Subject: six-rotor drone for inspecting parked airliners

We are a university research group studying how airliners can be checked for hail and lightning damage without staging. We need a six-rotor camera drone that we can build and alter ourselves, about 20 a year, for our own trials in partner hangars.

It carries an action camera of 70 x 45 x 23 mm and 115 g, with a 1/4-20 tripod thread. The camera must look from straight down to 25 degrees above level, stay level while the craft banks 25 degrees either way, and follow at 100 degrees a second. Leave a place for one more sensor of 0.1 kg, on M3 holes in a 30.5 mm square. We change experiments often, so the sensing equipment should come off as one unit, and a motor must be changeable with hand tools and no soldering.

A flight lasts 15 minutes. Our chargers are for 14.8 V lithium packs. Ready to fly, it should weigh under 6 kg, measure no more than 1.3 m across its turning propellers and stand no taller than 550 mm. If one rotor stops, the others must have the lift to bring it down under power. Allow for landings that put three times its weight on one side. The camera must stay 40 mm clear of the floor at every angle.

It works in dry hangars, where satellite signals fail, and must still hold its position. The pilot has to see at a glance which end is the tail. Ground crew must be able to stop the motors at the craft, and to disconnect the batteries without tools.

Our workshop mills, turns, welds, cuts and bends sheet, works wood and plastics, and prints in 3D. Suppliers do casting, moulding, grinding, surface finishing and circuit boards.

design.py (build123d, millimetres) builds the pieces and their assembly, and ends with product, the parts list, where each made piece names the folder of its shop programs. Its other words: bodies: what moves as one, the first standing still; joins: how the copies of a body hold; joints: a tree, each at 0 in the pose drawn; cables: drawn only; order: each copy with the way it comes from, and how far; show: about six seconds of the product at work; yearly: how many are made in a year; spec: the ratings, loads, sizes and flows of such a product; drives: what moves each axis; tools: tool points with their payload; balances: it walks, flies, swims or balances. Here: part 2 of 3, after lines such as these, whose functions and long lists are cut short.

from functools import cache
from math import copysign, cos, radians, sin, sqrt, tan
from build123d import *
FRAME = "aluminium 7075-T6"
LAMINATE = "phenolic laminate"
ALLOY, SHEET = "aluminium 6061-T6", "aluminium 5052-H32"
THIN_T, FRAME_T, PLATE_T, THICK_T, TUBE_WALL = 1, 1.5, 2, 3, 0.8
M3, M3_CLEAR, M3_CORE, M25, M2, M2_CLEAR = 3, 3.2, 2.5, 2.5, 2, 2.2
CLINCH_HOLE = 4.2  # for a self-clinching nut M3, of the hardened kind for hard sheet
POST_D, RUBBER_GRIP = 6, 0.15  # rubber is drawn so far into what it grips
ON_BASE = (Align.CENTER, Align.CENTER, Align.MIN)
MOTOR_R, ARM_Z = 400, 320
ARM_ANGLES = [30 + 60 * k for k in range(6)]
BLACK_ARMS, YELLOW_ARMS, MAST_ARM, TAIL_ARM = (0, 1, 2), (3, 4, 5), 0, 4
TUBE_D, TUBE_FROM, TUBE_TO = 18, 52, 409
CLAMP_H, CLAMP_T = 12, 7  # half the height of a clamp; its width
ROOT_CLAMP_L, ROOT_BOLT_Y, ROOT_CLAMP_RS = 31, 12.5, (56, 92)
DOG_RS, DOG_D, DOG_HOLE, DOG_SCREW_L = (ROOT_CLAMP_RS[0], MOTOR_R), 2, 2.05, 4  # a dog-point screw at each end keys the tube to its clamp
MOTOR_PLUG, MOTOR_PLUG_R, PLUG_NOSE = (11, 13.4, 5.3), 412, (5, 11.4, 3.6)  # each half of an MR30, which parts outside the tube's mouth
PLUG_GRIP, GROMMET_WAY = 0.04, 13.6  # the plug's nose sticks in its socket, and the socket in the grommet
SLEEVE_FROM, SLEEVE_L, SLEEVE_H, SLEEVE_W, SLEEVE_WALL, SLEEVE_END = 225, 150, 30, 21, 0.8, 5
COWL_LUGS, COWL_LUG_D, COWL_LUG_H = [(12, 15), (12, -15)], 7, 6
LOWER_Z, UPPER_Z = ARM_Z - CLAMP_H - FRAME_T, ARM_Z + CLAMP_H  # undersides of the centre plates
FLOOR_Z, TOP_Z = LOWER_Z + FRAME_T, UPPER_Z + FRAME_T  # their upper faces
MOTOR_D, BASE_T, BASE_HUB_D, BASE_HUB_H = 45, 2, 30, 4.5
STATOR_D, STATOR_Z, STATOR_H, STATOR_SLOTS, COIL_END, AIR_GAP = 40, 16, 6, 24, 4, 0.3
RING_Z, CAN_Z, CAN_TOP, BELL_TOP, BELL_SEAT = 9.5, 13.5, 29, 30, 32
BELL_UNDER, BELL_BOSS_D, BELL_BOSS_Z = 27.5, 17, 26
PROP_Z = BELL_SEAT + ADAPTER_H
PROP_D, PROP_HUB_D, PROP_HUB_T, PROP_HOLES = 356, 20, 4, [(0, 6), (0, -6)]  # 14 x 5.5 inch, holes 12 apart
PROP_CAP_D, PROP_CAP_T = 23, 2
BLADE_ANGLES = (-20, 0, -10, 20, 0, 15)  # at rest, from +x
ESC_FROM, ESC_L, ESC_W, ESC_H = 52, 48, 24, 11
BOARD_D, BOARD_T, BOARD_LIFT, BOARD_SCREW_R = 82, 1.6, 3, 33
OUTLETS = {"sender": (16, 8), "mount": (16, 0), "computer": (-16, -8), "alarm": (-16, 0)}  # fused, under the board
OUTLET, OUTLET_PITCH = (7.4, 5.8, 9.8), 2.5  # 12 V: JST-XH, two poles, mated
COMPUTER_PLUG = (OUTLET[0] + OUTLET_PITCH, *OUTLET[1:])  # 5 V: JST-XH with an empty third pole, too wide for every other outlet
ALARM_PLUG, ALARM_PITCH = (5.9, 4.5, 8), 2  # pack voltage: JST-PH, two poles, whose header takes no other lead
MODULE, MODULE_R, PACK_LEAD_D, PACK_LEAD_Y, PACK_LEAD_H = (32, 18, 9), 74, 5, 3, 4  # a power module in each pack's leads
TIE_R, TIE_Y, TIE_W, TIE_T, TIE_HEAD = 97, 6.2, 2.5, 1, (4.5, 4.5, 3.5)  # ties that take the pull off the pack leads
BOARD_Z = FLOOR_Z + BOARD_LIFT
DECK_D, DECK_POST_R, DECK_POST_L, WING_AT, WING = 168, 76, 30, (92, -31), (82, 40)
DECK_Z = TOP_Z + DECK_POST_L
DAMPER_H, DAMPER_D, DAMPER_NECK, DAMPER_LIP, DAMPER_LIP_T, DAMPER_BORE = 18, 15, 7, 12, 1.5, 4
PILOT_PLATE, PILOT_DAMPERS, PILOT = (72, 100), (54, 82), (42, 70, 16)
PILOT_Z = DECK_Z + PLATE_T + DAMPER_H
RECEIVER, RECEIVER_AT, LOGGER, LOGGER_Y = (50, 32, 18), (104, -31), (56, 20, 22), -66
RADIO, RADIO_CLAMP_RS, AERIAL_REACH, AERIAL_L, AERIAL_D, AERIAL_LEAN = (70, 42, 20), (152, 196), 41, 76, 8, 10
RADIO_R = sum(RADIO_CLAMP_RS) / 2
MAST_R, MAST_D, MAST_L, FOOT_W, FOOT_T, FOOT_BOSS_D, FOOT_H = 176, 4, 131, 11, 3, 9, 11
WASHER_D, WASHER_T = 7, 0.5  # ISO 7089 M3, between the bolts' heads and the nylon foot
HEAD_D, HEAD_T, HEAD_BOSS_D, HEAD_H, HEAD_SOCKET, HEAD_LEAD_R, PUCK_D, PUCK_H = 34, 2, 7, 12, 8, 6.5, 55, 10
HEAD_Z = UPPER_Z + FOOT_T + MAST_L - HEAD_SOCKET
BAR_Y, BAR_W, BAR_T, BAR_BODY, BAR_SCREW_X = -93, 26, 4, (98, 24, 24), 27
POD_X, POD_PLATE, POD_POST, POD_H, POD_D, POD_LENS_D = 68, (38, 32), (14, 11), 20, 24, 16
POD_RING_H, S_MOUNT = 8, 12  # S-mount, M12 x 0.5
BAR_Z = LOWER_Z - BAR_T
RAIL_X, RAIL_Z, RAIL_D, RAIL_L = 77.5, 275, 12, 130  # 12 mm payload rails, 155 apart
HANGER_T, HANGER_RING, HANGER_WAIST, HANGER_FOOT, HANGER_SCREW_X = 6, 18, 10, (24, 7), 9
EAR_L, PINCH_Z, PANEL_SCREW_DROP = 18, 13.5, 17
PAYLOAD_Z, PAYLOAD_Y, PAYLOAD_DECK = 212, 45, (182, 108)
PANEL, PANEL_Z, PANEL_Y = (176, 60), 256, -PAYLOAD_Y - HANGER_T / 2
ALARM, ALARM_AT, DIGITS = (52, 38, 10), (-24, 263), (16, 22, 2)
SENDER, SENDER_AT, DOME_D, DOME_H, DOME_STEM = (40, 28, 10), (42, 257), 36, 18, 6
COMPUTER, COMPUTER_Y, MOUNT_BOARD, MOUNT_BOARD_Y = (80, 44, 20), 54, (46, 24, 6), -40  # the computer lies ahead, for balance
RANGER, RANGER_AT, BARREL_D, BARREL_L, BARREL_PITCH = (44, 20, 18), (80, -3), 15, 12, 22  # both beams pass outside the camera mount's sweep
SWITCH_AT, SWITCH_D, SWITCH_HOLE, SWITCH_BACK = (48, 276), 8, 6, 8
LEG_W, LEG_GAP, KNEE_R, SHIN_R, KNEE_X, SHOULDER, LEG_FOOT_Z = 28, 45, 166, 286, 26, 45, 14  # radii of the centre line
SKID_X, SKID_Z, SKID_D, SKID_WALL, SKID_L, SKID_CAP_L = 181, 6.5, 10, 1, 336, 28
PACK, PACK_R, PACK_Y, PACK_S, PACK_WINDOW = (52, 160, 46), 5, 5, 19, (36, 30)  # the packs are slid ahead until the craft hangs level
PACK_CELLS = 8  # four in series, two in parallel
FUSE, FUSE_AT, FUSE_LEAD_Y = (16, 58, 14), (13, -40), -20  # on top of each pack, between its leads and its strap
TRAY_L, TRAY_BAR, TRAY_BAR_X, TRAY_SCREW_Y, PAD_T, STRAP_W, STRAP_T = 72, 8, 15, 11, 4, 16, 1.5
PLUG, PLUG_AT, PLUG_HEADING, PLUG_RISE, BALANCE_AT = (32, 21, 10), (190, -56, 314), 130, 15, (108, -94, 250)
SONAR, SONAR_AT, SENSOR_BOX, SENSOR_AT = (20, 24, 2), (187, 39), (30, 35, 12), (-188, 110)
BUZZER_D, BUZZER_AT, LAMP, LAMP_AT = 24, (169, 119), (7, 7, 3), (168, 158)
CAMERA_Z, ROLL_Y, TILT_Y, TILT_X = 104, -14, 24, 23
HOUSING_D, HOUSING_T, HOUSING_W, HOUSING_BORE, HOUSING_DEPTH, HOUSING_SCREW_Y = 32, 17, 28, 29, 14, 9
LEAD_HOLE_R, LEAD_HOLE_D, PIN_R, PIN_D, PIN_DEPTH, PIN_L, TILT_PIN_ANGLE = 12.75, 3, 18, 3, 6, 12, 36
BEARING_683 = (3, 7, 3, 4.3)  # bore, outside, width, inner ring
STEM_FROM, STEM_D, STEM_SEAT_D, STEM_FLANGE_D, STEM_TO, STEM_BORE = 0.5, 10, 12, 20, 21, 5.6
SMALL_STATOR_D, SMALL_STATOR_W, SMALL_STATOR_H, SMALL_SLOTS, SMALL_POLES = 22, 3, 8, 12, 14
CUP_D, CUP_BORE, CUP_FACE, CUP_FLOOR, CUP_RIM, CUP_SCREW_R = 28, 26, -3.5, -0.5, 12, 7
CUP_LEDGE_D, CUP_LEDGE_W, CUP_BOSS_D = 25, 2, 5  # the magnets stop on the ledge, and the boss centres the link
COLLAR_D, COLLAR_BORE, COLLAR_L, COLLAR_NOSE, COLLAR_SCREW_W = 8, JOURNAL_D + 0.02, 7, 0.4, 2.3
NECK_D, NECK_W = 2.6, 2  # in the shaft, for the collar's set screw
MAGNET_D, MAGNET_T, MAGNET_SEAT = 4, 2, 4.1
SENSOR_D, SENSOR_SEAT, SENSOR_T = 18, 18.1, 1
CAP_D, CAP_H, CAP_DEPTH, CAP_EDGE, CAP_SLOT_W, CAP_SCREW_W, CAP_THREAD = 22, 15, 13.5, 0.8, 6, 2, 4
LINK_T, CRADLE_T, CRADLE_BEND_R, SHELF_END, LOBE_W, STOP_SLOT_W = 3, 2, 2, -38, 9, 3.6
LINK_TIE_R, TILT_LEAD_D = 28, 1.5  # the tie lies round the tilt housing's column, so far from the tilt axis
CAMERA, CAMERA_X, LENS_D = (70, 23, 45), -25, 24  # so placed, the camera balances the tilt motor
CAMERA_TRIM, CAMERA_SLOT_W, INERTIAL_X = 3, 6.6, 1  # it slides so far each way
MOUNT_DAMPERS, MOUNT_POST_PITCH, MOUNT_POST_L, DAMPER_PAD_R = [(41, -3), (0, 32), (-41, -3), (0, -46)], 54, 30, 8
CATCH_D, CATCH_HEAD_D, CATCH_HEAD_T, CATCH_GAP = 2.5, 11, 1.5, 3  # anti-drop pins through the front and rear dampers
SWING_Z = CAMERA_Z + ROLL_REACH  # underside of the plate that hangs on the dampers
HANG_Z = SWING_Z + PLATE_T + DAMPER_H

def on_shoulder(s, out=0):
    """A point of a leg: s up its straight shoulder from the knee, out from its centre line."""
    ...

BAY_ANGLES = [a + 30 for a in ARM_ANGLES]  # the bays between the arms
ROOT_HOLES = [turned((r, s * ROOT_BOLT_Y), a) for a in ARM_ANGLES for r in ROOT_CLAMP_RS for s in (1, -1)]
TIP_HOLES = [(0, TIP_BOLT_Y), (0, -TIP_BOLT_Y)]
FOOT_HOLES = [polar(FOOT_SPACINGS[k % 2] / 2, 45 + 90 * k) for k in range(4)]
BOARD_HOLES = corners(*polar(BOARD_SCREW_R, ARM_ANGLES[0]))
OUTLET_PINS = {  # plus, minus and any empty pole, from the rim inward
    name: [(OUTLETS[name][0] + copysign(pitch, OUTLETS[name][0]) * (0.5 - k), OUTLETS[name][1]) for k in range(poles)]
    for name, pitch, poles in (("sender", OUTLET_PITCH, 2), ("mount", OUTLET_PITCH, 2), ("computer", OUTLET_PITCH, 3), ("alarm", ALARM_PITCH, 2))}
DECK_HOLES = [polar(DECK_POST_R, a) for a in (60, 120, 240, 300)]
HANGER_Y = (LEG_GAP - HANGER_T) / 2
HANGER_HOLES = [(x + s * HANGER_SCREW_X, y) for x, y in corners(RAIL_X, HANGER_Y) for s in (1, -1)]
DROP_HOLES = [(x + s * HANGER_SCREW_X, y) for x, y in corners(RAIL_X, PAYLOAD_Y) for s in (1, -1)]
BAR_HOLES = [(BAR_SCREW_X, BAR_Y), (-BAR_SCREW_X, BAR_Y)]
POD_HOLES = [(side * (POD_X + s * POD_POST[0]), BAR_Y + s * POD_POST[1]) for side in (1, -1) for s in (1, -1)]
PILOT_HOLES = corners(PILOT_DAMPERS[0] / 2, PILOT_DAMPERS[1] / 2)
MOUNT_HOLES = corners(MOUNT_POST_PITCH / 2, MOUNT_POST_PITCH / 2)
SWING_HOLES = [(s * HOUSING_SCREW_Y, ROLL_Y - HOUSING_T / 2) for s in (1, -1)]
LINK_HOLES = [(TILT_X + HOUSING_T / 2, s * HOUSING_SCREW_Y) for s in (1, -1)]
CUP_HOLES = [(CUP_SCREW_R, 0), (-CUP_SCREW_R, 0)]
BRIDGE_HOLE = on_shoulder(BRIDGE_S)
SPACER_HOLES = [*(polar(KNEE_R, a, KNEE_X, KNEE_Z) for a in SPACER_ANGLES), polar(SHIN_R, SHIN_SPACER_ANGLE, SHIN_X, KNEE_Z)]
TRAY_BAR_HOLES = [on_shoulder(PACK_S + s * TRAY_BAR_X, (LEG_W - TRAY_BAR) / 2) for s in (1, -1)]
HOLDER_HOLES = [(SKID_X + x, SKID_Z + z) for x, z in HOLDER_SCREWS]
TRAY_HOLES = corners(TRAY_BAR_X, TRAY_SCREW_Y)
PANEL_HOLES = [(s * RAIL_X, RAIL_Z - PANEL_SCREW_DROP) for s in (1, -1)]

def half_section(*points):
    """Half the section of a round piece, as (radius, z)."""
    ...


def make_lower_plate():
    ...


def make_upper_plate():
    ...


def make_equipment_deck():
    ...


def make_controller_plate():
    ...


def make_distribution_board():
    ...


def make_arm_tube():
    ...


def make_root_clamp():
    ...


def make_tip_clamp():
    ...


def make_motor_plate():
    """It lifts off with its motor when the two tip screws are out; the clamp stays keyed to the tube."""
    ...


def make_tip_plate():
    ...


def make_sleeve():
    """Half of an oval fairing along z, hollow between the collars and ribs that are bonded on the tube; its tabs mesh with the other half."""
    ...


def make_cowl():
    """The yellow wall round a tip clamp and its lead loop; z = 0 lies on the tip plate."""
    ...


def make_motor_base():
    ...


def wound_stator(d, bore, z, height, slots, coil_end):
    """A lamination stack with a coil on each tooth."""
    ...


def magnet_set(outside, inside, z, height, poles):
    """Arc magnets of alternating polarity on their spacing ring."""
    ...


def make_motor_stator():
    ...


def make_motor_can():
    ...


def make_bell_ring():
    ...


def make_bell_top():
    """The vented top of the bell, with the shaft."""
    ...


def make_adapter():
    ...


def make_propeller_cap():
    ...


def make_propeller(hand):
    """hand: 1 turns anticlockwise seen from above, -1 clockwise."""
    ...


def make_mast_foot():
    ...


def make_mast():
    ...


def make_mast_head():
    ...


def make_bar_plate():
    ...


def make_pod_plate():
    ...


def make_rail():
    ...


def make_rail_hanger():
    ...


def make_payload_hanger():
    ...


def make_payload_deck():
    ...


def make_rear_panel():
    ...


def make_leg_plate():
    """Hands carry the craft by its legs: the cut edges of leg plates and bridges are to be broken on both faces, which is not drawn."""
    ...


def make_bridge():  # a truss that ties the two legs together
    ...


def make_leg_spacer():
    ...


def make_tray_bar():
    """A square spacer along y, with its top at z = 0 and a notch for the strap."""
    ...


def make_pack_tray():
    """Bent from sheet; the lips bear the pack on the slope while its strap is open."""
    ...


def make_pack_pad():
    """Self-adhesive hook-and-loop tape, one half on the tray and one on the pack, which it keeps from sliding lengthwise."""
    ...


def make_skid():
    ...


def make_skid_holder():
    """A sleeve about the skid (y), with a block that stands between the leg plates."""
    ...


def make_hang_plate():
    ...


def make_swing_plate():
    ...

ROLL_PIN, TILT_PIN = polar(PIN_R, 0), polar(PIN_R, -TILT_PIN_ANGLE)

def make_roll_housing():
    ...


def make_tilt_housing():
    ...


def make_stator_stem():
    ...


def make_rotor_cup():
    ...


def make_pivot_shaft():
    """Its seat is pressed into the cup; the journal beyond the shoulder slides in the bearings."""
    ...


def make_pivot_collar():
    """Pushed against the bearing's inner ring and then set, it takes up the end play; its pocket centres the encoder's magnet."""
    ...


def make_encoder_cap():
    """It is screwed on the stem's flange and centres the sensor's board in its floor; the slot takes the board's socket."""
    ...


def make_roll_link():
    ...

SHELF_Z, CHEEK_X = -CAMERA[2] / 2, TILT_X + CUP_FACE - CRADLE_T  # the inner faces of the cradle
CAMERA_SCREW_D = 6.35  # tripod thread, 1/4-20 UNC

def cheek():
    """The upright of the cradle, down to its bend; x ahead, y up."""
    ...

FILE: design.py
def shelf():
    """The shelf of the cradle, from its bend outward."""
    with BuildSketch() as outline:
        with Locations((SHELF_END, 0)):
            Rectangle(CHEEK_X - CRADLE_BEND_R - SHELF_END, CAMERA[1], align=(Align.MIN, Align.CENTER))
        fillet(outline.vertices().group_by(Axis.X)[0], 5)
        with Locations((CAMERA_X, 0)):
            SlotCenterToCenter(2 * CAMERA_TRIM, CAMERA_SLOT_W, mode=Mode.SUBTRACT)
    return outline.sketch


@cache
def make_camera_cradle():
    """Bent from sheet; the origin is where the two axes cross."""
    with BuildPart() as cradle:
        extrude(Plane.YZ.offset(CHEEK_X) * cheek(), amount=CRADLE_T, dir=(1, 0, 0))
        extrude(Plane.XY.offset(SHELF_Z) * shelf(), amount=CRADLE_T, dir=(0, 0, -1))
        with BuildSketch(Plane.XZ):
            with Locations((CHEEK_X - CRADLE_BEND_R, SHELF_Z + CRADLE_BEND_R)):
                Circle(CRADLE_BEND_R + CRADLE_T)
                Circle(CRADLE_BEND_R, mode=Mode.SUBTRACT)
                Rectangle(10, 10, align=(Align.MIN, Align.MAX), mode=Mode.INTERSECT)
        extrude(amount=CAMERA[1] / 2, both=True)
    return cradle.part


# ---- Bought units
def case(size, r=2, sockets=()):
    """A unit's case, standing on z = 0; sockets: (x, y, z, length, width, height) of each recess."""
    with BuildPart() as unit:
        Box(*size, align=ON_BASE)
        fillet(unit.edges().filter_by(Axis.Z), r)
        chamfer(unit.faces().sort_by(Axis.Z)[-1].edges(), min(r / 2, size[2] / 4))
        for *at, a, b, c in sockets:
            with Locations(tuple(at)):
                Box(a, b, c, mode=Mode.SUBTRACT)
    return unit.part


@cache
def make_speed_controller():
    return case((ESC_L, ESC_W, ESC_H), 3)


@cache
def make_power_module():
    return case(MODULE, 2, [(MODULE[0] / 4, 0, MODULE[2], 4, 10, 2)])


@cache
def make_outlet_plug():
    return case(OUTLET, 0.5)


@cache
def make_computer_plug():
    return case(COMPUTER_PLUG, 0.5)


@cache
def make_alarm_plug():
    return case(ALARM_PLUG, 0.5)


PILOT_PORTS = [(s * 13, y) for y in range(-27, 28, 9) for s in (1, -1)]


@cache
def make_flight_controller():
    return case(PILOT, 4, [(x, y, PILOT[2], 9, 5, 2) for x, y in PILOT_PORTS])


@cache
def make_receiver():
    return case(RECEIVER, 3, [(x, 0, RECEIVER[2], 3, 9, 2) for x in range(-18, 19, 6)])


@cache
def make_data_logger():
    return case(LOGGER, 3, [(x, 0, LOGGER[2], 9, 5, 2) for x in (-16, 0, 16)])


RADIO_HOLES = [(r - RADIO_R, s * ROOT_BOLT_Y) for r in RADIO_CLAMP_RS for s in (1, -1)]


@cache
def make_telemetry_radio():
    with BuildPart() as radio:
        add(case(RADIO, 2))
        with Locations(*[(x, s * RADIO[1] / 2, RADIO[2] / 2) for x in range(-28, 29, 4) for s in (1, -1) if s > 0 or abs(x) < 16]):  # cooling ribs
            Box(2, 2.4, RADIO[2], mode=Mode.SUBTRACT)
        with Locations(*RADIO_HOLES):
            Hole(M3 / 2, 8)
        with Locations(*[Location((r - RADIO_R, -RADIO[1] / 2, RADIO[2] / 2), (90, 0, 0)) for r in RADIO_CLAMP_RS]):  # SMA sockets
            Cylinder(6.35 / 2, 6, align=ON_BASE)
    return radio.part


@cache
def make_telemetry_aerial():
    """An SMA whip with its knuckle bent; it screws on along -z."""
    with BuildPart() as aerial:
        Cylinder(5, 12, align=ON_BASE)
        Cylinder(AERIAL_D / 2, AERIAL_REACH, align=ON_BASE)
        with Locations(Location((0, 0, AERIAL_REACH), (90 - AERIAL_LEAN, 0, 0))):
            Sphere(AERIAL_D / 2 + 0.8)
            Cone(AERIAL_D / 2 + 0.3, AERIAL_D / 2 - 0.4, AERIAL_L, align=ON_BASE)
        Hole(6.35 / 2, 6)
    return aerial.part


@cache
def make_satellite_receiver():
    with BuildPart() as puck:
        with BuildSketch(Plane.XZ):
            with BuildLine():
                Polyline((0, PUCK_H), (0, 0), (PUCK_D / 2 - 2, 0), (PUCK_D / 2, 2), (PUCK_D / 2, 4))
                ThreePointArc((PUCK_D / 2, 4), (PUCK_D / 4, PUCK_H - 1.5), (0, PUCK_H))
            make_face()
        revolve(axis=Axis.Z)
    return puck.part


@cache
def make_stereo_processor():
    with BuildPart() as unit:
        add(case(BAR_BODY, 2, [(0, BAR_BODY[1] / 2, BAR_BODY[2] / 2, 6, 4, 14)]))
        with Locations((BAR_SCREW_X, 0), (-BAR_SCREW_X, 0)):
            Hole(M3 / 2, 7)
    return unit.part


@cache
def make_pod_body():
    """A board camera in its round case, looking down."""
    with BuildPart() as body:
        with Locations((0, 0, POD_RING_H)):
            Cylinder(POD_D / 2, POD_H - POD_RING_H, align=ON_BASE)
        fillet(body.edges().sort_by(Axis.Z)[0], 1)
        Cylinder(S_MOUNT / 2, POD_RING_H + 7, align=ON_BASE, mode=Mode.SUBTRACT)
    return body.part


@cache
def make_pod_lens():
    with BuildPart() as lens:
        Cylinder(POD_LENS_D / 2, 10, align=(Align.CENTER, Align.CENTER, Align.MAX))
        fillet(lens.edges().sort_by(Axis.Z)[0], 4)
        Cylinder(S_MOUNT / 2, POD_RING_H + 5, align=ON_BASE)
    return lens.part


@cache
def make_voltage_alarm():
    return case(ALARM, 2, [(x, 0, ALARM[2], 2, ALARM[1] - 6, 2) for x in (-20, -14, -8, -2)])


@cache
def make_alarm_digits():
    return case(DIGITS, 1)


@cache
def make_video_sender():
    with BuildPart() as sender:
        add(case(SENDER, 2))
        Cylinder(6.35 / 2, SENDER[2] + 5, align=ON_BASE)  # SMA socket
    return sender.part


@cache
def make_video_aerial():
    with BuildPart() as dome:
        with Locations((0, 0, DOME_STEM)):
            Cylinder(DOME_D / 2, DOME_H, align=ON_BASE)
        fillet(dome.edges().filter_by(GeomType.CIRCLE), 6)
        with Locations((0, 0, DOME_STEM + DOME_H)):
            Hole(6, 0.8)
        Cylinder(4.5, DOME_STEM, align=ON_BASE)
        Hole(6.35 / 2, 5)
    return dome.part


@cache
def make_safety_switch():
    """A lit push button; its body snaps into the panel's hole."""
    with BuildPart() as switch:
        Cylinder(SWITCH_D / 2, 7, align=ON_BASE)
        fillet(switch.edges().sort_by(Axis.Z)[-1], 2)
        Cylinder(SWITCH_HOLE / 2, SWITCH_BACK, align=(Align.CENTER, Align.CENTER, Align.MAX))
        with Locations((0, 0, -PLATE_T)):
            Cone(SWITCH_HOLE / 2, SWITCH_HOLE / 2 + 0.4, 2, align=(Align.CENTER, Align.CENTER, Align.MAX))
    return switch.part


@cache
def make_status_lamp():
    return case(LAMP, 2)


@cache
def make_computer():
    return case(COMPUTER, 4, [(x, 0, COMPUTER[2], 3, COMPUTER[1] - 12, 3) for x in range(-28, 29, 7)])


@cache
def make_mount_controller():
    return case(MOUNT_BOARD, 2)


@cache
def make_range_finder():
    with BuildPart() as unit:
        add(case(RANGER, 3))
        with GridLocations(BARREL_PITCH, 0, 2, 1):
            Cylinder(BARREL_D / 2, RANGER[2] + BARREL_L, align=ON_BASE)
        with Locations(*[(s * BARREL_PITCH / 2, 0, RANGER[2] + BARREL_L) for s in (1, -1)]):
            Hole(BARREL_D / 2 - 1.5, 2)
    return unit.part


@cache
def make_sonar_board():
    return case(SONAR, 1.5)


@cache
def make_sonar_horn():
    with BuildPart() as horn:
        Cylinder(8, 11, align=ON_BASE)
        with Locations((0, 0, 11)):
            Hole(6.5, 1.5)
    return horn.part


@cache
def make_sensor_box():
    with BuildPart() as box:
        add(case(SENSOR_BOX, 2))
        with Locations((0, SENSOR_BOX[1] / 2 + 7)):  # its plug
            Box(17, 16, 8, align=ON_BASE)
        with Locations((0, 0, SENSOR_BOX[2])):
            Hole(4.5, 1.5)
    return box.part


@cache
def make_buzzer():
    with BuildPart() as buzzer:
        Cylinder(BUZZER_D / 2, 8, align=ON_BASE)
        fillet(buzzer.edges().sort_by(Axis.Z)[-1], 2)
        with Locations((0, 0, 8)):
            Hole(1.5, 2)
    return buzzer.part


@cache
def cell_block():
    with BuildPart() as block:
        with Locations((0, 0, PACK[2] / 2)):
            Box(*[s - 2 for s in PACK])
        fillet(block.edges(), PACK_R - 1)
    return block.part


@cache
def make_pack_cells():
    with BuildPart() as cells:
        add(cell_block())
        with Locations((0, 0, PACK[2] / 2)):  # the seams between the cells show at both ends
            with GridLocations((PACK[0] - 2) / PACK_CELLS, PACK[1] - 2, PACK_CELLS - 3, 2):
                Box(0.8, 1.6, PACK_WINDOW[1], mode=Mode.SUBTRACT)
    return cells.part


@cache
def make_pack_wrap():
    with BuildPart() as wrap:
        Box(*PACK, align=ON_BASE)
        fillet(wrap.edges(), PACK_R)
        add(cell_block(), mode=Mode.SUBTRACT)
        with BuildSketch(Plane.XZ):  # the shrink wrap is open at both ends
            with Locations((0, PACK[2] / 2)):
                RectangleRounded(*PACK_WINDOW, 11)
        extrude(amount=PACK[1], both=True, mode=Mode.SUBTRACT)
    return wrap.part


@cache
def make_pack_fuse():
    return case(FUSE, 2)


@cache
def make_pack_strap():
    with BuildPart() as strap:
        with BuildSketch(Plane.XZ) as loop:
            Rectangle(PACK[0], FRAME_T + PAD_T + PACK[2], align=(Align.CENTER, Align.MIN))
            inside = fillet(loop.vertices().group_by(Axis.Y)[-1], PACK_R)
            offset(amount=STRAP_T)
            add(inside, mode=Mode.SUBTRACT)
        extrude(amount=STRAP_W / 2, both=True)
    return strap.part


@cache
def make_lead_tie(half_span, height):
    """A cable tie that hangs from z = 0."""
    with BuildPart() as tie:
        with BuildSketch(Plane.YZ) as loop:
            Rectangle(2 * half_span - TIE_T, height, align=(Align.CENTER, Align.MAX))
            inside = fillet(loop.vertices().group_by(Axis.Y)[0], height / 3)
            offset(amount=TIE_T)
            add(inside, mode=Mode.SUBTRACT)
        extrude(amount=TIE_W / 2, both=True)
        Box(*TIE_HEAD, align=ON_BASE)
    return tie.part


@cache
def make_link_tie():
    """A cable tie round a housing's column (x), drawn tight over two leads on its back."""
    side = [(HOUSING_W / 2, 0), (HOUSING_W / 2, HOUSING_T), (TILT_LEAD_D, HOUSING_T + TILT_LEAD_D)]
    with BuildPart() as tie:
        with BuildSketch(Plane.YZ):
            inside = Polygon(*side, *[(-y, z) for y, z in reversed(side)], align=None)
            offset(amount=TIE_T)
            add(inside, mode=Mode.SUBTRACT)
        extrude(amount=TIE_W / 2, both=True)
        with Locations(Location((0, -HOUSING_W / 2, HOUSING_T / 2), (90, 0, 0))):
            Box(*TIE_HEAD, align=ON_BASE)
    return tie.part


@cache
def make_plug(length, width, height):
    """A keyed plug in its socket; the leads leave along x."""
    with BuildPart() as plug:
        Box(length, width, height)
        chamfer(plug.edges().filter_by(Axis.X).group_by(Axis.Z)[-1], height / 4)
        with Locations((0, 0, height / 2)):
            Box(0.6, width, 1, mode=Mode.SUBTRACT)
    return plug.part


def plug_half(way):
    """Half of a motor's plug pair, from the parting at x = 0 toward this side."""
    with BuildPart() as half:
        with Locations((way * MOTOR_PLUG[0] / 2, 0)):
            Box(*MOTOR_PLUG)
        chamfer(half.edges().filter_by(Axis.X), 0.8)
        with Locations((-PLUG_NOSE[0] / 2, 0)):
            if way > 0:
                Box(PLUG_NOSE[0], PLUG_NOSE[1] + PLUG_GRIP, PLUG_NOSE[2] + PLUG_GRIP)
            else:
                Box(*PLUG_NOSE, mode=Mode.SUBTRACT)
    return half.part


@cache
def make_motor_socket():
    return plug_half(-1)


@cache
def make_motor_plug():
    return plug_half(1)


@cache
def make_skid_cap():
    r, grip, bead = SKID_D / 2, SKID_D / 2 - RUBBER_GRIP, SKID_Z
    with BuildPart() as cap:
        with BuildSketch(Plane.XZ):
            with BuildLine():
                Polyline((0, 3), (0, 0), (grip, 0), (grip, 3 - SKID_CAP_L), (r + 0.6, 3 - SKID_CAP_L))
                ThreePointArc((r + 0.6, 3 - SKID_CAP_L), (bead, 7 - SKID_CAP_L), (r + 0.6, 11 - SKID_CAP_L))
                Line((r + 0.6, 11 - SKID_CAP_L), (r + 0.6, -7))
                ThreePointArc((r + 0.6, -7), (bead - 0.3, -3), (3, 3))
                Line((3, 3), (0, 3))
            make_face()
        revolve(axis=Axis.Z)
    return cap.part


@cache
def make_tube_insert(d, way=0):
    """A rubber plug for a tube's end, or with a way through it a grommet."""
    with BuildPart() as insert:
        Cylinder(d / 2, 1, align=ON_BASE)
        Cylinder(d / 2 - TUBE_WALL + RUBBER_GRIP, 2.5 if way else 4, align=(Align.CENTER, Align.CENTER, Align.MAX))
        if way:
            Hole(way / 2)
    return insert.part


@cache
def make_damper():
    """A hollow rubber ball whose necks button into two plates; z = 0 lies on the lower one."""
    neck, lip, bore, end = DAMPER_NECK / 2, DAMPER_LIP / 2, DAMPER_BORE / 2, PLATE_T + DAMPER_LIP_T
    with BuildPart() as damper:
        with BuildSketch(Plane.XZ):
            with BuildLine():
                for z, out in ((0, -1), (DAMPER_H, 1)):
                    Polyline((bore, z - out * 3), (bore, z + out * end), (lip - 1, z + out * end), (lip, z + out * PLATE_T),
                             (neck, z + out * PLATE_T), (neck, z), (lip, z), (lip, z - out * 1.5), (4.5, z - out * 2.5))
                ThreePointArc((4.5, 2.5), (DAMPER_D / 2, DAMPER_H / 2), (4.5, DAMPER_H - 2.5))
                ThreePointArc((bore, 3), (DAMPER_D / 2 - 1.8, DAMPER_H / 2), (bore, DAMPER_H - 3))
            make_face()
        revolve(axis=Axis.Z)
    return damper.part


CATCH_L = DAMPER_H + 2 * (PLATE_T + DAMPER_LIP_T) + CATCH_GAP  # from the head to the disc


@cache
def make_catch_pin():
    """It plugs a damper's upper neck and hangs free in the lower one; its head and disc are wider than the plates' holes."""
    r, plug, grip, groove = CATCH_D / 2, DAMPER_BORE / 2 + RUBBER_GRIP, -PLATE_T - DAMPER_LIP_T, -CATCH_L - CATCH_HEAD_T
    with BuildPart() as pin:
        revolve(half_section((0, CATCH_HEAD_T), (CATCH_HEAD_D / 2, CATCH_HEAD_T), (CATCH_HEAD_D / 2, 0), (plug, 0), (plug, grip), (r, grip - 1),
                             (r, groove), (r + 0.4, groove), (r - 0.4, groove - 2.5), (0, groove - 2.5)), Axis.Z)
    return pin.part


@cache
def make_mount_stator():
    with BuildPart() as stator:
        add(wound_stator(SMALL_STATOR_D, STEM_D, SMALL_STATOR_W, SMALL_STATOR_H, SMALL_SLOTS, 2.2))
        with Locations((LEAD_HOLE_R - 1.5, 0, CUP_RIM + 0.9)):  # terminal tab
            Box(5, 3, 0.8)
    return stator.part


@cache
def make_mount_magnets():
    return magnet_set(CUP_BORE, SMALL_STATOR_D + 2 * AIR_GAP, CUP_LEDGE_W, SMALL_STATOR_H + 1, SMALL_POLES)


@cache
def make_angle_sensor():
    """Board, chip and socket, hanging from z = 0."""
    with BuildPart() as sensor:
        Cylinder(SENSOR_D / 2, SENSOR_T, align=(Align.CENTER, Align.CENTER, Align.MAX))
        Box(5, 5, 1.9, align=(Align.CENTER, Align.CENTER, Align.MAX))
        with Locations((CAP_D / 2 - 0.5, 0, -SENSOR_T)):
            Box(5, CAP_SLOT_W - 0.2, 2.6, align=(Align.MAX, Align.CENTER, Align.MAX))
    return sensor.part


@cache
def make_inertial_sensor():
    return case((14, 12, 2.5), 1)


@cache
def make_camera():
    w, depth, h = CAMERA
    with BuildPart() as camera:
        Box(w, depth, h)
        fillet(camera.edges(), 2.5)
        with Locations(Location((-w / 2 + 15, depth / 2, h / 2 - 15), (-90, 0, 0))):
            Cylinder(LENS_D / 2, 7, align=ON_BASE)
            with Locations((0, 0, 7)):
                Hole(LENS_D / 2 - 3, 1.5)
        with Locations((w / 2 - 14, 0, h / 2)):  # shutter button
            Cylinder(5, 1.2, align=ON_BASE)
        with Locations((0, 0, -h / 2)):
            Hole(CAMERA_SCREW_D / 2, 6)
    return camera.part


# ---- Standard parts
@cache
def make_screw(head, d, length):
    """head: "cap" ISO 4762, "button" ISO 7380, "pan" a tapping screw, "camera" 1/4-20 UNC."""
    wide, high, key = {"cap": (1.83 * d, d, 0.83 * d), "button": (1.89 * d, 0.55 * d, 0.65 * d), "pan": (1.9 * d, 0.83 * d, 0.6 * d), "camera": (11, 2.5, 4)}[head]
    with BuildPart() as screw:
        Cylinder(wide / 2, high, align=ON_BASE)
        fillet(screw.edges().sort_by(Axis.Z)[-1], high * (0.1 if head == "cap" else 0.8))
        Cylinder(d / 2, length, align=(Align.CENTER, Align.CENTER, Align.MAX))
        with BuildSketch(Plane.XY.offset(high)):
            RegularPolygon(key / 2, 6, major_radius=False)
        extrude(amount=-0.55 * high, mode=Mode.SUBTRACT)
    return screw.part


@cache
def make_set_screw(d, length, dog=0):
    """ISO 4026, or with the length of its dog point ISO 4028."""
    with BuildPart() as screw:
        Cylinder(d / 2, length - dog, align=(Align.CENTER, Align.CENTER, Align.MAX))
        if dog:
            Cylinder(DOG_D / 2, length, align=(Align.CENTER, Align.CENTER, Align.MAX))
        else:
            chamfer(screw.edges().sort_by(Axis.Z)[0], 0.12 * d)
        with BuildSketch():
            RegularPolygon(d / 4, 6, major_radius=False)
        extrude(amount=-0.4 * length, mode=Mode.SUBTRACT)
    return screw.part


@cache
def make_clinch_nut():
    with BuildPart() as nut:
        Cylinder(6.3 / 2, 1.5, align=ON_BASE)
        Cylinder(CLINCH_HOLE / 2, 0.9, align=(Align.CENTER, Align.CENTER, Align.MAX))
        Hole(M3 / 2)
    return nut.part


@cache
def make_lock_nut():
    with BuildPart() as nut:
        with BuildSketch():
            RegularPolygon(2.75, 6, major_radius=False)
        extrude(amount=2.4)
        Cylinder(2.6, 4, align=ON_BASE)
        Hole(M3 / 2)
    return nut.part


@cache
def make_ring(bore, outside, height):
    """Bearing rings, spacers and posts; pins and magnets have no bore."""
    with BuildPart() as ring:
        Cylinder(outside / 2, height, align=ON_BASE)
        if bore:
            Hole(bore / 2)
    return ring.part


def make_inner_ring(size):
    return make_ring(size[0], size[3], size[2])


def make_outer_ring(size):
    return make_ring(size[3] + 0.1, size[1], size[2])


# ---- Places
FLIP, AFT, AHEAD, ALONG_X = Rot(180, 0, 0), Rot(90, 0, 0), Rot(-90, 0, 0), Rot(0, 90, 0)  # z turned down, to -y, to +y, to +x
SIDES = [Rot(0, 0, 0), Rot(0, 0, 180)]  # right, left
ARMS = [Rot(0, 0, a) * Pos(0, 0, ARM_Z) for a in ARM_ANGLES]
TIPS = [arm * Pos(MOTOR_R, 0, 0) for arm in ARMS]
MOTORS = [tip * Pos(0, 0, CLAMP_H + FRAME_T) for tip in TIPS]
ROTORS = [motor * Rot(0, 0, blade - arm) for motor, blade, arm in zip(MOTORS, BLADE_ANGLES, ARM_ANGLES)]
CLAMP_PLACES = [(k, r) for k in range(6) for r in ROOT_CLAMP_RS] + [(TAIL_ARM, r) for r in RADIO_CLAMP_RS] + [(MAST_ARM, MAST_R)]  # arm, radius
MAST_AT = Rot(0, 0, ARM_ANGLES[MAST_ARM]) * Pos(MAST_R, 0, 0)
RADIO_AT = Rot(0, 0, ARM_ANGLES[TAIL_ARM]) * Pos(RADIO_R, 0, UPPER_Z)
PODS = [Pos(s * POD_X, BAR_Y, BAR_Z - POD_H) for s in (1, -1)]
HANGERS = [side * Pos(RAIL_X, s * HANGER_Y, RAIL_Z) for side in SIDES for s in (1, -1)]
DROPS = [side * Pos(RAIL_X, s * PAYLOAD_Y, RAIL_Z) * FLIP for side in SIDES for s in (1, -1)]
LEG_FACE = LEG_GAP / 2 + PLATE_T
TRAYS = [side * Pos(on_shoulder(PACK_S, LEG_W / 2)[0], 0, on_shoulder(PACK_S, LEG_W / 2)[1]) * Rot(0, SHOULDER, 0) for side in SIDES]
PACKS = [tray * Pos(0, s * PACK_Y, FRAME_T + PAD_T) for tray, s in zip(TRAYS, (1, -1))]
FUSES = [tray * Pos(*FUSE_AT, FRAME_T + PAD_T + PACK[2]) for tray in TRAYS]
PLUGS = [side * Pos(PLUG_AT) * Rot(0, 0, PLUG_HEADING) * Rot(0, -PLUG_RISE, 0) for side in SIDES]
BALANCE_PLUGS = [side * Pos(BALANCE_AT) for side in SIDES]
SERVICE_PLUG, SPARE_PLUG = Pos(95, -35, 107) * Rot(0, 30, 0), Pos(-24, -60, 166) * Rot(0, 10, 0)
ROLL = Location(Plane((0, ROLL_Y, CAMERA_Z), (0, 0, 1), (0, -1, 0)))
TILT = Location(Plane((TILT_X, TILT_Y, CAMERA_Z), (0, -1, 0), (1, 0, 0)))
CUPS = [ROLL * Rot(0, 0, 90), TILT]
CRADLE = Pos(0, TILT_Y, CAMERA_Z)
LINK = Pos(0, ROLL_Y - CUP_FACE + LINK_T, CAMERA_Z) * AFT
CATCHES = [Pos(x, y, HANG_Z + PLATE_T + DAMPER_LIP_T) for x, y in MOUNT_DAMPERS[1::2]]
MOUNT_BEARINGS = [joint * Pos(0, 0, w) for joint in (ROLL, TILT) for w in (STEM_FROM, STEM_TO - BEARING_683[2])]


def over(points, z, turn=Rot(0, 0, 0)):
    return [Pos(x, y, z) * turn for x, y in points]


def through_legs(points, y):
    """Screws into both legs from both faces."""
    return [side * Pos(x, s * y, z) * (AHEAD if s > 0 else AFT) for side in SIDES for s in (1, -1) for x, z in points]


def on_panel(at, out=0):
    return Pos(at[0], PANEL_Y - PLATE_T - out, at[1]) * AFT


def on_leg(at, out=0):
    return Pos(at[0], -LEG_FACE - out, at[1]) * AFT


SONARS = [(s * SONAR_AT[0], SONAR_AT[1]) for s in (1, -1)]

if __name__ == "__main__":
    button = lambda length: make_screw("button", M3, length)
    assembly = Compound(children=[
        Pos(0, 0, LOWER_Z) * make_lower_plate(),  # Lower plate-1
        Pos(0, 0, UPPER_Z) * make_upper_plate(),  # Upper plate-1
        *[ARMS[k] * Pos(r, 0, 0) * make_root_clamp() for k, r in CLAMP_PLACES],  # Root clamp
        *[at * make_screw("cap", M3, 30) for at in over(ROOT_HOLES, TOP_Z)],  # Root bolt
        *[at * make_clinch_nut() for at in over(ROOT_HOLES, LOWER_Z, FLIP)],  # Root nut
        *[arm * Pos(TUBE_FROM, 0, 0) * ALONG_X * make_arm_tube() for arm in ARMS],  # Arm tube
        *[arm * Pos(r, 0, 0) * Rot(0, way, 0) * make_tube_insert(TUBE_D, GROMMET_WAY) for arm in ARMS for r, way in ((TUBE_FROM, -90), (TUBE_TO, 90))],  # Grommet
        *[arm * Pos(r, 0, TUBE_D / 2 - TUBE_WALL + DOG_SCREW_L) * make_set_screw(M3, DOG_SCREW_L, TUBE_WALL) for arm in ARMS for r in DOG_RS],  # Dog screw
        *[arm * Pos(MOTOR_PLUG_R, 0, 0) * make_motor_socket() for arm in ARMS],  # Motor socket
        *[arm * Pos(MOTOR_PLUG_R, 0, 0) * make_motor_plug() for arm in ARMS],  # Motor plug
        *[ARMS[k] * Pos(SLEEVE_FROM, 0, 0) * ALONG_X * half * make_sleeve() for k in BLACK_ARMS for half in SIDES],  # Black sleeve
        *[ARMS[k] * Pos(SLEEVE_FROM, 0, 0) * ALONG_X * half * make_sleeve() for k in YELLOW_ARMS for half in SIDES],  # Yellow sleeve
        *[TIPS[k] * Pos(0, 0, -CLAMP_H) * make_cowl() for k in YELLOW_ARMS],  # Cowl
        *[TIPS[k] * at * make_screw("pan", 2.2, 6.5) for k in YELLOW_ARMS for at in over(COWL_LUGS, -CLAMP_H - THIN_T, FLIP)],  # Cowl screw
        *[tip * make_tip_clamp() for tip in TIPS],  # Tip clamp
        *[tip * Pos(0, 0, CLAMP_H) * make_motor_plate() for tip in TIPS],  # Motor plate
        *[tip * Pos(0, 0, -CLAMP_H - THIN_T) * make_tip_plate() for tip in TIPS],  # Tip plate
        *[tip * at * make_screw("cap", M3, 30) for tip in TIPS for at in over(TIP_HOLES, -CLAMP_H - THIN_T, FLIP)],  # Tip screw
        *[motor * at * make_clinch_nut() for motor in MOTORS for at in over(TIP_HOLES, 0)],  # Plate nut
        *[motor * at * button(6) for motor in MOTORS for at in over(FOOT_HOLES, -FRAME_T, FLIP)],  # Motor screw
        *[motor * make_motor_base() for motor in MOTORS],  # Motor base
        *[motor * make_motor_stator() for motor in MOTORS],  # Motor stator
        *[rotor * make_bell_top() for rotor in ROTORS],  # Bell top
        *[rotor * make_motor_can() for rotor in ROTORS],  # Motor can
        *[rotor * Pos(0, 0, RING_Z) * make_bell_ring() for rotor in ROTORS],  # Bell ring
        *[rotor * Pos(0, 0, BELL_SEAT) * make_adapter() for rotor in ROTORS[0::2]],  # Gold adapter
        *[rotor * Pos(0, 0, BELL_SEAT) * make_adapter() for rotor in ROTORS[1::2]],  # Silver adapter
        *[rotor * Pos(0, 0, PROP_Z) * make_propeller(1) for rotor in ROTORS[0::2]],  # Anticlockwise propeller
        *[rotor * Pos(0, 0, PROP_Z) * make_propeller(-1) for rotor in ROTORS[1::2]],  # Clockwise propeller
        *[rotor * Pos(0, 0, PROP_Z + PROP_HUB_T) * make_propeller_cap() for rotor in ROTORS],  # Propeller cap
        *[rotor * at * button(25) for rotor in ROTORS for at in over(PROP_HOLES, PROP_Z + PROP_HUB_T + PROP_CAP_T)],  # Propeller screw
        *[Rot(0, 0, a) * Pos(ESC_FROM + ESC_L / 2, 0, FLOOR_Z) * make_speed_controller() for a in BAY_ANGLES],  # Speed controller
        Pos(0, 0, BOARD_Z) * make_distribution_board(),  # Distribution board-1
        *[at * make_outlet_plug() for at in over([OUTLETS["sender"], OUTLETS["mount"]], BOARD_Z, FLIP)],  # Outlet plug
        Pos(*OUTLET_PINS["computer"][1], BOARD_Z) * FLIP * make_computer_plug(),  # Computer plug-1
        Pos(*OUTLETS["alarm"], BOARD_Z) * FLIP * make_alarm_plug(),  # Alarm plug-1
        *[side * Pos(MODULE_R, 0, TOP_Z) * make_power_module() for side in SIDES],  # Power module
        *[at * make_ring(M3_CLEAR, POST_D, BOARD_LIFT) for at in over(BOARD_HOLES, FLOOR_Z)],  # Board spacer
        *[at * button(12) for at in over(BOARD_HOLES, BOARD_Z + BOARD_T)],  # Board screw
        *[at * make_lock_nut() for at in over(BOARD_HOLES, LOWER_Z, FLIP)],  # Board nut
        Pos(0, 0, DECK_Z) * make_equipment_deck(),  # Equipment deck-1
        *[at * make_ring(M3, POST_D, DECK_POST_L) for at in over(DECK_HOLES, TOP_Z)],  # Deck post
        *[at * button(8) for at in over(DECK_HOLES, UPPER_Z, FLIP) + over(DECK_HOLES, DECK_Z + PLATE_T)],  # Deck screw
        *[at * make_damper() for at in over(PILOT_HOLES, DECK_Z + PLATE_T) + over(MOUNT_DAMPERS, SWING_Z + PLATE_T)],  # Damper
        Pos(0, 0, PILOT_Z) * make_controller_plate(),  # Controller plate-1
        Pos(0, 0, PILOT_Z + PLATE_T) * make_flight_controller(),  # Flight controller-1
        Pos(*RECEIVER_AT, DECK_Z + PLATE_T) * make_receiver(),  # Receiver-1
        Pos(0, LOGGER_Y, DECK_Z + PLATE_T) * make_data_logger(),  # Data logger-1
        RADIO_AT * make_telemetry_radio(),  # Telemetry radio-1
        *[RADIO_AT * at * make_screw("cap", M3, 30) for at in over(RADIO_HOLES, -2 * CLAMP_H, FLIP)],  # Radio screw
        *[RADIO_AT * Pos(r - RADIO_R, -RADIO[1] / 2, RADIO[2] / 2) * AFT * make_telemetry_aerial() for r in RADIO_CLAMP_RS],  # Telemetry aerial
        MAST_AT * Pos(0, 0, UPPER_Z) * make_mast_foot(),  # Mast foot-1

        *[MAST_AT * Pos(0, s * ROOT_BOLT_Y, UPPER_Z + FOOT_T) * make_ring(M3_CLEAR, WASHER_D, WASHER_T) for s in (1, -1)],  # Mast washer
        *[MAST_AT * Pos(0, s * ROOT_BOLT_Y, UPPER_Z + FOOT_T + WASHER_T) * make_screw("cap", M3, 35) for s in (1, -1)],  # Mast bolt
        *[MAST_AT * Pos(0, s * ROOT_BOLT_Y, FLOOR_Z) * FLIP * make_lock_nut() for s in (1, -1)],  # Mast nut
        MAST_AT * Pos(0, 0, UPPER_Z + FOOT_T) * make_mast(),  # Mast-1
        MAST_AT * Pos(0, 0, HEAD_Z) * make_mast_head(),  # Mast head-1
        MAST_AT * Pos(0, 0, HEAD_Z + HEAD_H) * make_satellite_receiver(),  # Satellite receiver-1
        Pos(0, 0, BAR_Z) * make_bar_plate(),  # Bar plate-1
        Pos(0, BAR_Y, BAR_Z) * FLIP * make_stereo_processor(),  # Stereo processor-1
        *[at * button(10) for at in over(BAR_HOLES, FLOOR_Z)],  # Bar screw
        *[pod * turn * make_pod_plate() for pod, turn in zip(PODS, (Pos(0, 0, -THICK_T), FLIP))],  # Pod plate
        *[at * make_ring(M3, POST_D, POD_H) for at in over(POD_HOLES, BAR_Z - POD_H)],  # Pod post
        *[at * button(8) for at in over(POD_HOLES, LOWER_Z) + over(POD_HOLES, BAR_Z - POD_H - THICK_T, FLIP)],  # Pod screw
        *[pod * make_pod_body() for pod in PODS],  # Pod body
        *[pod * make_ring(S_MOUNT, POD_D - 3, POD_RING_H) for pod in PODS],  # Lens ring
        *[pod * make_pod_lens() for pod in PODS],  # Pod lens
        *[Pos(s * RAIL_X, RAIL_L / 2, RAIL_Z) * AFT * make_rail() for s in (1, -1)],  # Rail
        *[Pos(s * RAIL_X, 0, RAIL_Z) * end * Pos(0, 0, RAIL_L / 2) * make_tube_insert(RAIL_D) for end in (AHEAD, AFT) for s in (1, -1)],  # Rail plug
        *[at * make_rail_hanger() for at in HANGERS],  # Rail hanger
        *[at * make_payload_hanger() for at in DROPS],  # Payload hanger
        *[at * Pos(HANGER_WAIST / 2, 0, -PINCH_Z) * ALONG_X * make_screw("cap", M3, 10) for at in HANGERS + DROPS],  # Pinch screw
        *[at * button(8) for at in over(HANGER_HOLES, FLOOR_Z) + over(DROP_HOLES, PAYLOAD_Z, FLIP)],  # Hanger screw
        Pos(0, 0, PAYLOAD_Z) * make_payload_deck(),  # Payload deck-1
        Pos(0, PANEL_Y, 0) * AFT * make_rear_panel(),  # Rear panel-1
        *[on_panel(at) * button(8) for at in PANEL_HOLES],  # Panel screw
        on_panel(ALARM_AT) * make_voltage_alarm(),  # Voltage alarm-1
        on_panel(ALARM_AT, ALARM[2]) * Pos(13, -3, 0) * make_alarm_digits(),  # Alarm digits-1
        on_panel(SWITCH_AT) * make_safety_switch(),  # Safety switch-1
        on_panel(SENDER_AT) * make_video_sender(),  # Video sender-1
        on_panel(SENDER_AT, SENDER[2]) * make_video_aerial(),  # Video aerial-1
        Pos(0, COMPUTER_Y, PAYLOAD_Z + PLATE_T) * make_computer(),  # Computer-1
        Pos(0, MOUNT_BOARD_Y, PAYLOAD_Z) * FLIP * make_mount_controller(),  # Mount controller-1
        Pos(*RANGER_AT, PAYLOAD_Z) * FLIP * make_range_finder(),  # Range finder-1
        *[side * Pos(0, y, 0) * AFT * make_leg_plate() for side in SIDES for y in (LEG_FACE, -LEG_GAP / 2)],  # Leg plate
        *[side * Pos(0, -LEG_FACE, 0) * AFT * make_bridge() for side in SIDES],  # Bridge
        *[side * Pos(x, 0, z) * AFT * make_leg_spacer() for side in SIDES for x, z in [BRIDGE_HOLE, *SPACER_HOLES]],  # Leg spacer
        *[at * button(8) for at in through_legs(SPACER_HOLES + TRAY_BAR_HOLES, LEG_FACE)],  # Leg screw
        *[at * button(8) for at in through_legs([BRIDGE_HOLE], LEG_FACE + FRAME_T)],  # Bridge screw
        *[at * make_screw("pan", 2.9, 9.5) for at in through_legs(HOLDER_HOLES, LEG_FACE)],  # Holder screw
        *[side * Pos(SKID_X, 0, SKID_Z) * make_skid_holder() for side in SIDES],  # Skid holder
        *[side * Pos(SKID_X, SKID_L / 2, SKID_Z) * AFT * make_skid() for side in SIDES],  # Skid
        *[side * Pos(SKID_X, 0, SKID_Z) * end * Pos(0, 0, SKID_L / 2) * make_skid_cap() for side in SIDES for end in (AHEAD, AFT)],  # Skid cap
        *[tray * Pos(s * TRAY_BAR_X, 0, 0) * make_tray_bar() for tray in TRAYS for s in (1, -1)],  # Tray bar
        *[tray * make_pack_tray() for tray in TRAYS],  # Pack tray
        *[tray * at * button(8) for tray in TRAYS for at in over(TRAY_HOLES, FRAME_T)],  # Tray screw
        *[tray * Pos(0, 0, FRAME_T) * make_pack_pad() for tray in TRAYS],  # Pack pad
        *[pack * make_pack_cells() for pack in PACKS],  # Pack cells
        *[pack * make_pack_wrap() for pack in PACKS],  # Pack wrap
        *[fuse * make_pack_fuse() for fuse in FUSES],  # Pack fuse
        *[tray * make_pack_strap() for tray in TRAYS],  # Pack strap
        *[at * make_plug(*PLUG) for at in PLUGS],  # Pack plug
        *[side * Pos(TIE_R, 0, UPPER_Z) * FLIP * make_lead_tie(TIE_Y, FRAME_T + PACK_LEAD_H + PACK_LEAD_D / 2) for side in SIDES],  # Lead tie
        *[at * make_plug(20, 14, 5) for at in BALANCE_PLUGS],  # Balance plug
        SERVICE_PLUG * make_plug(24, 10, 12),  # Service plug-1
        SPARE_PLUG * make_plug(11, 8, 4),  # Trigger plug-1
        *[on_leg(at) * make_sonar_board() for at in SONARS],  # Sonar board
        *[on_leg(at, SONAR[2]) * Pos(0, -3, 0) * make_sonar_horn() for at in SONARS],  # Sonar horn
        on_leg(SENSOR_AT) * make_sensor_box(),  # Sensor box-1
        on_leg(BUZZER_AT) * make_buzzer(),  # Buzzer-1
        on_leg(LAMP_AT) * make_status_lamp(),  # Status lamp-1
        *[at * make_ring(M3, POST_D, MOUNT_POST_L) for at in over(MOUNT_HOLES, HANG_Z + PLATE_T)],  # Mount post
        *[at * button(8) for at in over(MOUNT_HOLES, HANG_Z, FLIP) + over(MOUNT_HOLES, PAYLOAD_Z + PLATE_T)],  # Mount screw
        Pos(0, 0, HANG_Z) * make_hang_plate(),  # Hang plate-1
        Pos(0, 0, SWING_Z) * make_swing_plate(),  # Swing plate-1
        *[at * make_catch_pin() for at in CATCHES],  # Catch pin
        *[at * Pos(0, 0, -CATCH_L - CATCH_HEAD_T) * make_ring(CATCH_D, CATCH_HEAD_D, CATCH_HEAD_T) for at in CATCHES],  # Catch disc
        *[at * button(8) for at in over(SWING_HOLES, SWING_Z + PLATE_T)],  # Swing screw
        ROLL * make_roll_housing(),  # Roll housing-1
        TILT * make_tilt_housing(),  # Tilt housing-1
        *[joint * Pos(*pin, PIN_DEPTH - PIN_L) * make_ring(0, PIN_D, PIN_L) for joint, pin in ((ROLL, ROLL_PIN), (TILT, TILT_PIN))],  # Stop pin
        *[joint * make_stator_stem() for joint in (ROLL, TILT)],  # Stator stem
        *[joint * make_mount_stator() for joint in (ROLL, TILT)],  # Mount stator
        *[at * make_outer_ring(BEARING_683) for at in MOUNT_BEARINGS],  # Mount bearing outer
        *[at * make_inner_ring(BEARING_683) for at in MOUNT_BEARINGS],  # Mount bearing inner
        *[cup * make_rotor_cup() for cup in CUPS],  # Rotor cup
        *[cup * make_mount_magnets() for cup in CUPS],  # Mount magnets
        *[cup * make_pivot_shaft() for cup in CUPS],  # Pivot shaft
        *[cup * Pos(0, 0, STEM_TO) * make_pivot_collar() for cup in CUPS],  # Pivot collar
        *[cup * Pos(NECK_D / 2 + 3, 0, STEM_TO + COLLAR_SCREW_W) * ALONG_X * make_set_screw(M2, 3) for cup in CUPS],  # Collar screw
        *[cup * Pos(0, 0, STEM_TO + COLLAR_L - MAGNET_T) * make_ring(0, MAGNET_D, MAGNET_T) for cup in CUPS],  # Encoder magnet
        *[joint * Pos(0, 0, HOUSING_T) * make_encoder_cap() for joint in (ROLL, TILT)],  # Encoder cap
        *[joint * Pos(0, -CAP_D / 2, HOUSING_T + CAP_SCREW_W) * AFT * make_screw("cap", M2, 4) for joint in (ROLL, TILT)],  # Cap screw
        *[joint * Pos(0, 0, HOUSING_T + CAP_DEPTH) * make_angle_sensor() for joint in (ROLL, TILT)],  # Angle sensor
        LINK * make_roll_link(),  # Roll link-1
        TILT * Pos(LINK_TIE_R, 0, 0) * make_link_tie(),  # Link tie-1
        *[LINK * at * button(8) for at in over(LINK_HOLES, LINK_T)],  # Link screw
        *[CUPS[0] * at * make_screw("button", M25, 6) for at in over(CUP_HOLES, CUP_FACE - LINK_T, FLIP)],  # Roll cup screw
        *[CUPS[1] * at * make_screw("button", M25, 5) for at in over(CUP_HOLES, CUP_FACE - CRADLE_T, FLIP)],  # Tilt cup screw
        CRADLE * make_camera_cradle(),  # Camera cradle-1
        CRADLE * Pos(CAMERA_X, 0, 0) * make_camera(),  # Camera-1
        CRADLE * Pos(CAMERA_X, 0, SHELF_Z - CRADLE_T) * FLIP * make_screw("camera", CAMERA_SCREW_D, 6.35),  # Camera screw-1
        CRADLE * Pos(INERTIAL_X, 0, SHELF_Z - CRADLE_T) * FLIP * make_inertial_sensor(),  # Inertial sensor-1
    ])


def ids(name, *numbers):
    """Copies by number; a range or a list gives several."""
    return [f"{name}-{n}" for item in numbers for n in (item if isinstance(item, (range, list)) else [item])]


def nth(name, k, each=1):
    """The copies that belong to the k-th arm, side or joint, counted from 0."""
    return ids(name, range(k * each + 1, (k + 1) * each + 1))


def every(name, count):
    return nth(name, 0, count)


def made(material, finish, folder):
    return {"folder": folder, "material": material, "finish": finish}


def bought(name, finish, grams, material="ABS", **more):
    return {"bought": name, "finish": finish, "grams": grams, "material": material, **more}


def thread(d, pitch, start, end, male=False):
    return {"male": male, "d": d, "pitch": pitch, "from": list(start), "to": list(end)}


def post(length):
    return bought(f"aluminium round spacer M3 x {length}, threaded, outside 6", BLACK_ALLOY, round(0.06 * length, 1), "aluminium",
                  threads=[thread(M3, 0.5, (0, 0, 0), (0, 0, length))])


def screw(name):
    return {"bought": name, "finish": "blackened steel"}


CARBON, BLACK_ALLOY, BLACK, YELLOW, TAN = "#151517 plastic", "#1b1b1e anodised", "#161618 plastic", "#e6c019 plastic", "#b08a42 plastic"
SMA = (6.35, 0.706)  # 1/4-36 UNS
OUTRUNNER = "brushless outrunner motor 4006, 620 KV, 14.8 V 25 A, shaft 4"
GIMBAL_MOTOR = "frameless brushless gimbal motor 2208, 12 slots, 14 poles, 12 V, 0.9 A at peak torque"
LIPO = "lithium polymer pack 4S 14.8 V 8 Ah 30 C, with balance lead"  # a flight pack has no protection board
CATCH = "anti-drop pin with lock disc for damper balls, 100 N"
ALARM_UNIT, SONAR_UNIT = "pack voltage alarm with display, 14.8 V 0.2 W", "ultrasonic range sensor 5 V 0.02 W"

PIECES = {
    **{name: made(FRAME, BLACK_ALLOY, name.lower().replace(" ", "_")) for name in (
        "Lower plate", "Upper plate", "Motor plate", "Tip plate", "Leg plate", "Bridge", "Arm tube", "Rail", "Skid", "Mast")},
    **{name: made(LAMINATE, CARBON, name.lower().replace(" ", "_")) for name in (
        "Equipment deck", "Controller plate", "Payload deck", "Rear panel", "Hang plate", "Swing plate")},
    **{name: made(ALLOY, BLACK_ALLOY, name.lower().replace(" ", "_")) for name in (
        "Root clamp", "Tip clamp", "Rail hanger", "Payload hanger", "Leg spacer", "Tray bar", "Propeller cap",
        "Roll housing", "Tilt housing")},
    **{name: made(ALLOY, "aluminium", name.lower().replace(" ", "_")) for name in ("Mast head", "Stator stem", "Pivot collar", "Encoder cap")},
    "Bar plate": made(LAMINATE, TAN, "bar_plate"),
    "Pod plate": made(LAMINATE, TAN, "pod_plate"),
    "Black sleeve": made("PA12", BLACK, "sleeve"),
    "Yellow sleeve": made("PA12", YELLOW, "sleeve"),
    "Cowl": made("PA12", YELLOW, "cowl"),
    "Mast foot": made("PA12", BLACK, "mast_foot"),
    "Skid holder": made("PA12", BLACK, "skid_holder"),
    "Gold adapter": made(ALLOY, "#c8962c anodised", "adapter"),
    "Silver adapter": made(ALLOY, "aluminium", "adapter"),
    "Rotor cup": made("free-cutting steel 11SMnPb30", "blackened steel", "rotor_cup"),
    "Pivot shaft": made("hardened shaft steel", "steel", "pivot_shaft"),
    "Roll link": made(SHEET, BLACK_ALLOY, "roll_link"),
    "Camera cradle": made(SHEET, BLACK_ALLOY, "camera_cradle"),
    "Pack tray": made(SHEET, BLACK_ALLOY, "pack_tray"),
    "Pack pad": made("fabric", "#121212 fabric", "pack_pad"),
    "Distribution board": made("FR4", "#1c3f94 plastic", "distribution_board"),
    "Motor base": bought(OUTRUNNER, "aluminium", 17, "aluminium", threads=[thread(M3, 0.5, (x, y, 0), (x, y, BASE_HUB_H)) for x, y in FOOT_HOLES]),
    "Motor stator": bought(OUTRUNNER, "copper", 34, "copper on silicon steel"),
    "Motor can": bought(OUTRUNNER, "blackened steel", 22, "steel"),
    "Bell ring": bought(OUTRUNNER, "aluminium", 3, "aluminium"),
    "Bell top": bought(OUTRUNNER, "aluminium", 15, "aluminium", threads=[thread(M3, 0.5, (x, y, BELL_SEAT), (x, y, BELL_BOSS_Z)) for x, y in PROP_HOLES]),
    "Mount stator": bought(GIMBAL_MOTOR, "copper", 15, "copper on silicon steel"),
    "Mount magnets": bought(GIMBAL_MOTOR, "nickel", 6, "neodymium"),
    "Mount bearing outer": {"bought": "BEARING 683"}, "Mount bearing inner": {"bought": "BEARING 683"},
    "Encoder magnet": bought("disc magnet 4 x 2, magnetised across its diameter", "nickel", 0.2, "neodymium"),
    "Stop pin": {"bought": "ISO2338 3x12"},
    "Anticlockwise propeller": bought("carbon propeller 14 x 5.5 inch, anticlockwise", "#2a2a2c plastic", 19, "carbon fibre"),
    "Clockwise propeller": bought("carbon propeller 14 x 5.5 inch, clockwise", "#2a2a2c plastic", 19, "carbon fibre"),
    "Speed controller": bought("brushless speed controller 30 A, 14.8 V, opto", BLACK, 26),
    "Power module": bought("power module with voltage and 100 A Hall current sensing, 14.8 V, and a 5 V 3 A regulator", BLACK, 15),
    "Flight controller": bought("flight controller with gyros, accelerometers, barometer and two power inputs, 5 V 2 W", "#2c2c30 plastic", 38),
    "Safety switch": bought("snap-in safety push button with lamp, 5 V", "#d8382a plastic", 2),
    "Status lamp": bought("LED status lamp module, 5 V 0.1 W", "#d8382a plastic", 1),
    "Receiver": bought("2.4 GHz control receiver, 5 V 0.5 W", BLACK, 17),
    "Data logger": bought("flight data logger, 5 V 0.5 W", BLACK, 14),
    "Telemetry radio": bought("433 MHz telemetry radio, 5 V 2 W", "#202022 paint", 32, "aluminium", threads=[
        *(thread(M3, 0.5, (x, y, 0), (x, y, 8)) for x, y in RADIO_HOLES),
        *(thread(*SMA, (r - RADIO_R, -RADIO[1] / 2, RADIO[2] / 2), (r - RADIO_R, -RADIO[1] / 2 - 6, RADIO[2] / 2), True) for r in RADIO_CLAMP_RS)]),
    "Telemetry aerial": bought("SMA whip aerial with knuckle, 433 MHz", BLACK, 7, threads=[thread(*SMA, (0, 0, 0), (0, 0, 6))]),
    "Satellite receiver": bought("satellite receiver with compass, 5 V 0.3 W", "#1d2326 plastic", 24),
    "Stereo processor": bought("stereo vision unit, 5 V 2 W", "#d8d8dc plastic", 30, threads=[thread(M3, 0.5, (x, 0, 0), (x, 0, 7)) for x, _ in BAR_HOLES]),
    "Pod body": bought("board camera with S-mount, 5 V 0.5 W", "#dedcd8 plastic", 5,
         threads=[thread(S_MOUNT, 0.5, (0, 0, POD_RING_H), (0, 0, POD_RING_H + 7))]),
    "Lens ring": bought("lock ring for an S-mount lens", "#d9ab2c plastic", 2, threads=[thread(S_MOUNT, 0.5, (0, 0, 0), (0, 0, POD_RING_H))]),
    "Pod lens": bought("S-mount wide-angle lens", "#56661e plastic", 3, threads=[thread(S_MOUNT, 0.5, (0, 0, 0), (0, 0, POD_RING_H + 5), True)]),
    "Voltage alarm": bought(ALARM_UNIT, "#2b2e30 plastic", 14), "Alarm digits": bought(ALARM_UNIT, "#e0301e plastic", 1),
    "Video sender": bought("5.8 GHz video transmitter, 12 V 2 W", BLACK, 18, threads=[thread(*SMA, (0, 0, SENDER[2]), (0, 0, SENDER[2] + 5), True)]),
    "Video aerial": bought("SMA cloverleaf aerial in a dome, 5.8 GHz", "#7d8588 plastic", 12, threads=[thread(*SMA, (0, 0, 0), (0, 0, 5))]),
    "Computer": bought("single-board computer in a finned case, 5 V 4 W", "#1b1b1e paint", 55, "aluminium"),
    "Mount controller": bought("two-axis brushless gimbal controller with 5 V outlet, 12 V 3 A", "#24559c plastic", 10, "FR4"),
    "Range finder": bought("laser range finder, 5 V 0.6 W", BLACK, 22),
    "Sonar board": bought(SONAR_UNIT, "#2f5553 plastic", 2, "FR4"), "Sonar horn": bought(SONAR_UNIT, "aluminium", 2.5, "aluminium"),
    "Sensor box": bought("infrared distance sensor, 5 V 0.2 W", "#c9c6c2 plastic", 12),
    "Buzzer": bought("piezo buzzer 24 mm, 5 V", BLACK, 4),
    "Angle sensor": bought("magnetic angle encoder board, 14 bit, 5 V", "#1d6b35 plastic", 1, "FR4"),
    "Inertial sensor": bought("six-axis inertial sensor, 5 V", BLACK, 1, "FR4"),
